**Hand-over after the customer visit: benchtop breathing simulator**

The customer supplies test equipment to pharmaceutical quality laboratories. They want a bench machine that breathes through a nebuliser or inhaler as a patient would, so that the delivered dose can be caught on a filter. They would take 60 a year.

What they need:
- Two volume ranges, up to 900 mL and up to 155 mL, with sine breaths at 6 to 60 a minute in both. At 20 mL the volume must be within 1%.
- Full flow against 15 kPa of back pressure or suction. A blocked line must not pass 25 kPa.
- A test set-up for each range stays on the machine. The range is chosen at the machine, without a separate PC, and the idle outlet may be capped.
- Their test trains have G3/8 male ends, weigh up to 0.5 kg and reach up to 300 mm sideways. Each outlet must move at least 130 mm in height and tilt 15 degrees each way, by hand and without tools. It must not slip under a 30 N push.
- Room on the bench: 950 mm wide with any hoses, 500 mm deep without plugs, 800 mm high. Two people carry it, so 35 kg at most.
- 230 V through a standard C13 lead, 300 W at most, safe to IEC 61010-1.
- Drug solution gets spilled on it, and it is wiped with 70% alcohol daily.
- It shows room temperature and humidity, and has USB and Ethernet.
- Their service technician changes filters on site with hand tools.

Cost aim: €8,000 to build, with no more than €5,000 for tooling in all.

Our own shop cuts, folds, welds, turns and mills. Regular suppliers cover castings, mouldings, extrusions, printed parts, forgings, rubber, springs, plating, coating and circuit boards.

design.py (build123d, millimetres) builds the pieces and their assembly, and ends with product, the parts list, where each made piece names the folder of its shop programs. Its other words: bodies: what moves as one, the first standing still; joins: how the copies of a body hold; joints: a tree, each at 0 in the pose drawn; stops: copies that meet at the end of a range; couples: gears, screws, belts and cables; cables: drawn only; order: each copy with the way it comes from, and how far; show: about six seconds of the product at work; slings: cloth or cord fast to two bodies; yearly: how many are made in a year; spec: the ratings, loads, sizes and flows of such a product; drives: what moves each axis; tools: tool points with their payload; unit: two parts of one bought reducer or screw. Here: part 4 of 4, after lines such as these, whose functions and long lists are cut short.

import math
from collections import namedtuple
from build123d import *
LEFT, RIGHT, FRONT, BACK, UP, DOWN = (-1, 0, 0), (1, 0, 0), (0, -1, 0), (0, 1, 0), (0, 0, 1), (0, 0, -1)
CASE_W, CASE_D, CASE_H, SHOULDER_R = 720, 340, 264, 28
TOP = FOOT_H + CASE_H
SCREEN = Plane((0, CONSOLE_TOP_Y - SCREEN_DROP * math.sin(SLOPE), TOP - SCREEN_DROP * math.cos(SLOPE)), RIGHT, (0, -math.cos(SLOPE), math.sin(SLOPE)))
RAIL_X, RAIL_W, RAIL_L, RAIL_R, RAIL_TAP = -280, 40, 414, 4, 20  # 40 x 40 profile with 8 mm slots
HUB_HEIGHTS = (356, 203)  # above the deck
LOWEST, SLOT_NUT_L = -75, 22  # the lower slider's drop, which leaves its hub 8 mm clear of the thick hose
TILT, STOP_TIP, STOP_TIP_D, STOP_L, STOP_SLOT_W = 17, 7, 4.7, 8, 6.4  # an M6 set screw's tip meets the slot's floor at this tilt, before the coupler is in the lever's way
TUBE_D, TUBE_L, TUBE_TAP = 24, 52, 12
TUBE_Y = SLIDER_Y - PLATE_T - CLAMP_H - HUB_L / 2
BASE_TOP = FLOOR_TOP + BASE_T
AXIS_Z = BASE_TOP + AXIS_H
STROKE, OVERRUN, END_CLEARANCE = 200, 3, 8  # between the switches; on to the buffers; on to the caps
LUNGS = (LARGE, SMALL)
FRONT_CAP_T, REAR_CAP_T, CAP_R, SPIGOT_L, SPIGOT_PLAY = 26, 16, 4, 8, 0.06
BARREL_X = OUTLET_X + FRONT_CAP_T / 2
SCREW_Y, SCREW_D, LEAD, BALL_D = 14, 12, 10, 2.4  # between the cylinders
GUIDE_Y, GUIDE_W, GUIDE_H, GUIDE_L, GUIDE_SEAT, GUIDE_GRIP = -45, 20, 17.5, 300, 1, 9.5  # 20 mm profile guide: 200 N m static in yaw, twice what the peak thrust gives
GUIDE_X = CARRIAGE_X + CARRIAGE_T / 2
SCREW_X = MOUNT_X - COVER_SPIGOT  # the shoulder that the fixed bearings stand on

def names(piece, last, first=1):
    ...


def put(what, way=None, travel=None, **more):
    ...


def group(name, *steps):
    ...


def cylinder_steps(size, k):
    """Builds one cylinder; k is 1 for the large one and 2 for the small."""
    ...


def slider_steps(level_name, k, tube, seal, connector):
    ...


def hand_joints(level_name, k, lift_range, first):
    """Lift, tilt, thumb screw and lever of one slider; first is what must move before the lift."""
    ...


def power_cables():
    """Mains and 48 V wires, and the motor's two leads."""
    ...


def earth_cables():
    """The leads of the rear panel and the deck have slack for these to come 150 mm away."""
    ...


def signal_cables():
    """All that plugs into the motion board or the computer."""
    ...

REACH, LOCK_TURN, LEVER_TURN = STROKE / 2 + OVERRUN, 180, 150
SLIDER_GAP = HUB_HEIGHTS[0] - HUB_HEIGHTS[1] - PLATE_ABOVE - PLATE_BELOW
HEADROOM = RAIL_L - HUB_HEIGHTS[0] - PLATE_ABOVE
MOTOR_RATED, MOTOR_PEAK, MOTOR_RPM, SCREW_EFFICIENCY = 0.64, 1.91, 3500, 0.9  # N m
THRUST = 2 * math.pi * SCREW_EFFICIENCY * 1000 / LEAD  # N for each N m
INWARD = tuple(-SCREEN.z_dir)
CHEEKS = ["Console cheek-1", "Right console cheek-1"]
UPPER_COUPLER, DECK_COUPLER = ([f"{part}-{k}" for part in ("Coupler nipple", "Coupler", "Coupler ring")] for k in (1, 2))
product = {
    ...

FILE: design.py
    "joins": [
        # The case is TIG welded and ground flush; its ledge is set with the deck screwed on as a jig, and welded tight all round.
        # Cut edges that are neither welded nor chamfered are deburred 0.3 by hand before the powder coat.
        *[[a, b, "weld"] for a, b in (("Case front-1", "Case wrap-1"), ("Case back-1", "Case wrap-1"), ("Console face-1", "Case front-1"))],
        *[["Deck ledge-1", wall, "weld"] for wall in ("Case front-1", "Case back-1", "Case wrap-1")],
        *[[cheek, other, "weld"] for cheek in CHEEKS for other in ("Console face-1", "Case front-1")],
        # Nuts, studs and standoffs clinch into their sheets, and the gusset covers clip in
        *[[copy, host, "press"] for pressed, host in (
            (names("Ledge nut", 8), "Deck ledge-1"), (names("Wrap nut", 6), "Case wrap-1"), ([*names("Back nut", 8), *names("Inlet nut", 2), *names("Earth stud", 5, 3)], "Case back-1"),
            ([*names("Foot nut", 4), "Earth stud-1"], "Floor tray-1"), (names("Gear plate nut", 3), "Gear plate-1"), (["Earth stud-2"], "Rear panel-1"),
            (names("Standoff", 4), "Display bracket-1"), (names("Dowel", 8), "Base plate-1"), (["Gusset cover-1"], "Gusset-1"), (["Gusset cover-2"], "Gusset-2"),
            (["Rod bush-1"], "Large rear cap-1"), (["Rod bush-2"], "Small rear cap-1")) for copy in pressed],
        ["Large port tube-1", "Hub-1", "glue"], ["Small port tube-1", "Hub-2", "glue"],  # retaining compound
        *[[f"{size} air line-1", fitting, "press"] for size in ("Large", "Small") for fitting in names(f"{size} fitting", 2)],  # held by a collet and sealed by an O-ring
        ["Thick hose-1", "Coupler-2", "press"], ["Thin hose-1", "Hose tail-2", "press"],  # stretched over barbs, here and at the hubs
        # Stop screws, coupling screws, the locknut and the rods' M8 studs have threadlocker as well as their threads
        *[[clip, host, "glue"] for clips, host in (  # self-adhesive
            ([*names("Wide cable clip", 4), *names("Cable clip", 4)], "Floor tray-1"), (names("Cable clip", 7, 5), "Gear plate-1"),
            (["Cable clip-8"], "Case front-1"), (names("Cable clip", 12, 9), "Case wrap-1")) for clip in clips],
        ["Slider stop-1", "Slot nut-2", "rests"],  # captive in the rail's slot
    ],
    "joints": [
        {"name": "stroke", "type": "slide", "on": "frame", "moves": "carriage", "at": [GUIDE_X, GUIDE_Y, BASE_TOP + GUIDE_H / 2], "axis": RIGHT, "range": [-REACH, REACH]},
        {"name": "spindle", "type": "hinge", "on": "frame", "moves": "spindle", "at": [SCREW_X, SCREW_Y, AXIS_Z], "axis": RIGHT},
        *hand_joints("upper", 1, [LOWEST - SLIDER_GAP, HEADROOM], {"lower lock": LOCK_TURN, "lower lift": LOWEST}),
        *hand_joints("lower", 2, [LOWEST, SLIDER_GAP], {}),
    ],
    "stops": [
        {"joint": "stroke", "at": -REACH, "between": ["Carriage-1", "Buffer-1"]},
        {"joint": "stroke", "at": REACH, "between": ["Carriage-1", "Buffer-3"]},
        {"joint": "upper lift", "at": HEADROOM, "between": ["Gib-1", "Rail cap-1"]},
        {"joint": "upper lift", "at": LOWEST - SLIDER_GAP, "between": ["Gib-1", "Gib-2"]},
        {"joint": "lower lift", "at": SLIDER_GAP, "between": ["Gib-2", "Gib-1"]},
        {"joint": "lower lift", "at": LOWEST, "between": ["Gib-2", "Slider stop-1"]},
        *[{"joint": f"{name} tilt", "at": end, "between": [f"Hub-{k}", f"Stop screw-{k}"]} for k, name in ((1, "upper"), (2, "lower")) for end in (-TILT, TILT)],
    ],
    "couples": [{"follows": "spindle", "drive": "stroke", "ratio": -360 / LEAD, "between": ["Ball screw-1", "Ball nut-1"], "unit": True}],
    "drives": [{"joint": "stroke", "by": ["Servo stator-1", "Servo rotor-1"], "rated": int(MOTOR_RATED * THRUST), "peak": int(MOTOR_PEAK * THRUST), "speed": MOTOR_RPM * LEAD // 60, "brake": False}],
    "tools": [{"on": tube, "at": [RAIL_X + TUBE_L / 2, TUBE_Y, TOP + height], "payload_kg": 0.5} for tube, height in zip(("Large port tube-1", "Small port tube-1"), HUB_HEIGHTS)],
    "slings": [["Thick hose-1", "frame", "upper hub"], ["Thin hose-1", "frame", "lower hub"]],
    # Rails:  230 V, 2 A: inlet with switch, fuses and filter -> both supplies (brown, blue), clipped behind the gear plate.
    # Earth:  inlet -> a stud of its own in the case. A second stud there -> both supplies and the floor; a third -> rear panel and deck.
    # Low:    48 V, 7.3 A: drive supply -> shunt regulator -> servo drive (red, black, 1.5 mm2).  24 V, 2.2 A: logic supply -> motion board J1, which makes 5 V and 3.3 V.
    # Motor:  6.5 A rated, 19.5 A peak, from the servo drive (orange lead); its encoder goes back to the drive (green lead). A level axis has no brake.
    # Inputs: limit switches J3 and J4, pressure transducers J5 and J6, room probe J9, remote socket J10 (grey leads along the front).
    # Outputs: servo drive J2 (RS-485 with TVS array D8, both limits, enable), computer J7 (24 V and serial line), fan J8. The computer feeds the display, USB and Ethernet.
    #         Range valves J11 (0.33 A) and J12 (0.17 A), black leads: only the chosen cylinder's is on; both are off, and vent, for homing and after a stop.
    # Braking: the shunt regulator holds the bus at 53 V, under the supply's cut-out at 55 V. It takes 16 A, 850 W, against 700 W at peak torque from full speed;
    #         two such stops a second are 6 W of its 50 W.
    # Stop:   at a limit the drive brakes by itself. Relay K1 carries its enable, and drops on excess pressure, the watchdog or STOP on the screen;
    # Leads with several cores and the display's ribbon are drawn as one round cable, without their plugs and ring terminals
    "cables": [*power_cables(), *earth_cables(), *signal_cables()],
    "order": [
        *cylinder_steps("Large", 1),
        *cylinder_steps("Small", 2),
        group("bracket set",
              put("Motor bracket-1"), *[put([f"Thrust bearing outer ring-{k}", f"Thrust bearing inner ring-{k}"], RIGHT, 30) for k in (1, 2)],
              put("Bearing cover-1", RIGHT, 10), put(names("Cover screw", 4), RIGHT, 20), put(names("Buffer", 2), RIGHT, 20)),
        group("support set", put("End support-1"), put(names("Buffer", 4, 3), LEFT, 20)),
        group("carriage set", put("Carriage-1"), put("Flag-1", FRONT, 10), put(names("Flag screw", 2), FRONT, 20)),
        group("drive",
              put("Base plate-1"), put(names("Dowel", 6), UP, 20), put("Guide rail-1", UP, 10), put(names("Guide screw", 5), UP, 30), put("Guide block-1", RIGHT, 200),
              put(names("Board spacer", 5), UP, 10), put("Motion board-1", UP, 10), put(names("Board screw", 5), UP, 20),
              put("@carriage set", UP, 30), put(names("Block screw", 4), UP, 60), put("@bracket set", UP, 30), put(names("Footing screw", 12, 9), DOWN, 20),
              put(["Ball screw-1", "Ball nut-1"], RIGHT, 350), put("Locknut-1", LEFT, 80), put(names("Ball nut screw", 4), RIGHT, 30),  # guide and bearings have placed the nut
              put(["End bearing outer ring-1", "End bearing inner ring-1"], RIGHT, 20), put("E-clip-1", FRONT, 20),
              put("@support set", RIGHT, 40), put(names("Dowel", 8, 7), DOWN, 20), put(names("Footing screw", 16, 13), DOWN, 20),
              put("Coupling-1", LEFT, 70), put(["Servo stator-1", "Servo rotor-1", "Servo encoder-1"], LEFT, 40), put(names("Motor screw", 4), LEFT, 120), put(names("Coupling screw", 2), UP, 40),
              put("@Large cylinder", UP, 60), put("@Small cylinder", UP, 60), put(names("Footing screw", 8), DOWN, 20),
              put(names("Joint washer", 2), RIGHT, 20), put(names("Joint nut", 2), RIGHT, 20),
              put(names("Switch bracket", 2), UP, 10), put(names("Bracket screw", 4), UP, 20),
              put(names("Limit switch", 2), FRONT, 30), put(names("Switch nut", 2), FRONT, 20), put(names("Switch nut", 4, 3), BACK, 20)),
        group("gear plate set",
              put("Gear plate-1"), put(names("Gear plate nut", 3), path=[[0, 0, 10], [0, 40, 0]]), put(["Drive supply-1", "Logic supply-1", "Servo drive-1", "Shunt regulator-1"], BACK, 50),
              put([*names("Unit screw", 8), *names("Logic supply screw", 2)], FRONT, 20), put(names("Cable clip", 7, 5), BACK, 50)),
        group("ledge set", put("Deck ledge-1"), put(names("Ledge nut", 8), DOWN, 10)),
        group("back wall", put("Case back-1"), put([*names("Back nut", 8), *names("Inlet nut", 2)], FRONT, 10), put(names("Earth stud", 5, 3), BACK, 20)),
        group("display set", put("Display bracket-1"), put(names("Standoff", 4), SCREEN.z_dir, 20), put("Computer-1", INWARD, 10), put(names("Computer screw", 4), INWARD, 20)),
        group("case",
              put("Case wrap-1"), put(names("Wrap nut", 6), path=[[0, 0, 10], [0, -CASE_D, 0]]), put("@ledge set", FRONT, CASE_D),
              put("Case front-1", FRONT, 10), put("@back wall", BACK, 20), put("Console face-1", FRONT, 20), put(CHEEKS[0], LEFT, 150), put(CHEEKS[1], RIGHT, 150),
              put("Cable clip-8", BACK, 60), put(names("Cable clip", 10, 9), RIGHT, 60), put(names("Cable clip", 12, 11), LEFT, 60),
              *[put(f"Earth {piece}-{k}", path=[[0, -60, 0], [side * 60, 0, 0], [0, 0, -CASE_H]]) for k, side in ((3, -1), (4, -1), (5, 1)) for piece in ("washer", "nut")],
              put("Mains inlet-1", BACK, 60), put(names("Inlet screw", 2), BACK, 20), put("Fan-1", FRONT, 40), put(names("Fan screw", 4), BACK, 40), put(names("Fan nut", 4), FRONT, 20),
              put("Bezel-1", SCREEN.z_dir, 10), put("Display gasket-1", INWARD, 120), put("Display-1", INWARD, 120), put("@display set", INWARD, 120), put(names("Bezel screw", 6), INWARD, 120)),
        *slider_steps("upper", 1, "Large port tube-1", "Large sealing washer-1", UPPER_COUPLER),
        *slider_steps("lower", 2, "Small port tube-1", "Small sealing washer-1", "Hose tail-1"),
        group("deck set",
              put("Deck-1"), put("Backing plate-1", DOWN, 10), put("Rail-1", UP, 10), put("Rail screw-1", DOWN, 40), put(names("Slot nut", 2), UP, RAIL_L),
              put("Gusset-1", RIGHT, 20), put("Gusset-2", FRONT, 20), put(["Gusset screw-1", "Gusset screw-3"], UP, 40), put("Gusset screw-2", RIGHT, 40), put("Gusset screw-4", FRONT, 40),
              put("Gusset cover-1", (1, 0, 1), 10), put("Gusset cover-2", (0, -1, 1), 10),
              put(["Large deck port-1", "Small deck port-1"], UP, 30), put(["Large port nut-1", "Small port nut-1"], DOWN, 20), put(["Large fitting-2", "Small fitting-2"], DOWN, 20),
              put(["Large sealing washer-2", "Small sealing washer-2"], UP, 10), put(DECK_COUPLER, UP, 20), put("Hose tail-2", UP, 20), put("Earth washer-6", DOWN, 10), put("Earth screw-1", DOWN, 20),
              put("Slider stop-1", UP, RAIL_L), put("@lower slider set", UP, 260), put("@upper slider set", UP, 100), put("Rail cap-1", UP, 20), put("Rail cap screw-1", UP, 30)),
        group("rear set",
              put("Rear panel-1"), put("Earth stud-2", BACK, 20), put("Earth washer-2", FRONT, 20), put("Earth nut-2", FRONT, 20),
              put(["USB socket-1", "Ethernet socket-1", "Room probe-1", "Remote socket-1"], BACK, 40), put([*names("Large lock nut", 2), *names("Small lock nut", 2)], FRONT, 40)),
        put("Floor tray-1"), put(names("Foot nut", 4), UP, 10), put("Earth stud-1", DOWN, 20), put("Earth washer-1", UP, 20), put("Earth nut-1", UP, 20),
        put(names("Foot", 4), DOWN, 10), put(names("Foot screw", 4), DOWN, 20),
        put([*names("Wide cable clip", 4), *names("Cable clip", 4)], UP, 10), put("@drive", UP, 30), put(names("Base screw", 6), DOWN, 20), put("@gear plate set", UP, 30), put(names("Gear plate screw", 3), DOWN, 20),
        put("@case", UP, 280), put(names("Case screw", 6), DOWN, 20),
        put("Deck gasket-1", UP, 10), put(names("Deck washer", 8), UP, 10), put("@deck set", UP, 60),
        put("Large air line-1", in_place="threaded"), put("Small air line-1", in_place="threaded"),  # pushed into their elbows while the deck is held 150 mm up
        put(names("Deck screw", 8), UP, 20), put("@rear set", BACK, 70), put(names("Panel screw", 8), BACK, 20),
        put("Thick hose-1", in_place="threaded"), put("Thin hose-1", in_place="threaded"),  # pushed onto a barb at each end
    ],
    "show": [
        {"move": {"upper lock": LOCK_TURN, "lower lock": LOCK_TURN, "upper clamp": LEVER_TURN, "lower clamp": LEVER_TURN}, "seconds": 0.5},
        {"move": {"upper lift": -55, "lower lift": -45, "upper tilt": 15, "lower tilt": 15, "stroke": -STROKE / 2}, "seconds": 1.2},
        {"move": {"upper lock": 0, "lower lock": 0, "upper clamp": 0, "lower clamp": 0}, "seconds": 0.5},
        *[{"move": {"stroke": end * STROKE / 2}, "seconds": 1} for end in (1, -1, 1, -1)],
    ],
    "spec": {
        "grams": 25000,
        "volts": 230,
        "watts": 300,
        "mates": [["Large port tube-1", "G3/8"], ["Small port tube-1", "G3/8"]],
        "work": [{"drive": "stroke", "by": "motor", "out": "stroke", "travel": STROKE, "newtons": 115, "rated": int(MOTOR_RATED * THRUST)}],
        "loads": [{"on": "Large port tube-1", "newtons": 30, "way": DOWN}, {"joint": "upper tilt", "newton_metres": 1.5}, {"in": "Large barrel-1", "bar": 0.15}, {"in": "Small barrel-1", "bar": 0.15}],
        "flows": [{"of": "air", "bar": 0.15, "in": [BARREL_X + SPIGOT_L + 2, lung.y, AXIS_Z + lung.passage_y], "out": [RAIL_X + TUBE_L / 2 - 3, TUBE_Y, TOP + height], "bore": bore}
                  for lung, height, bore in zip(LUNGS, HUB_HEIGHTS, (10, 3.5))],
    },
}
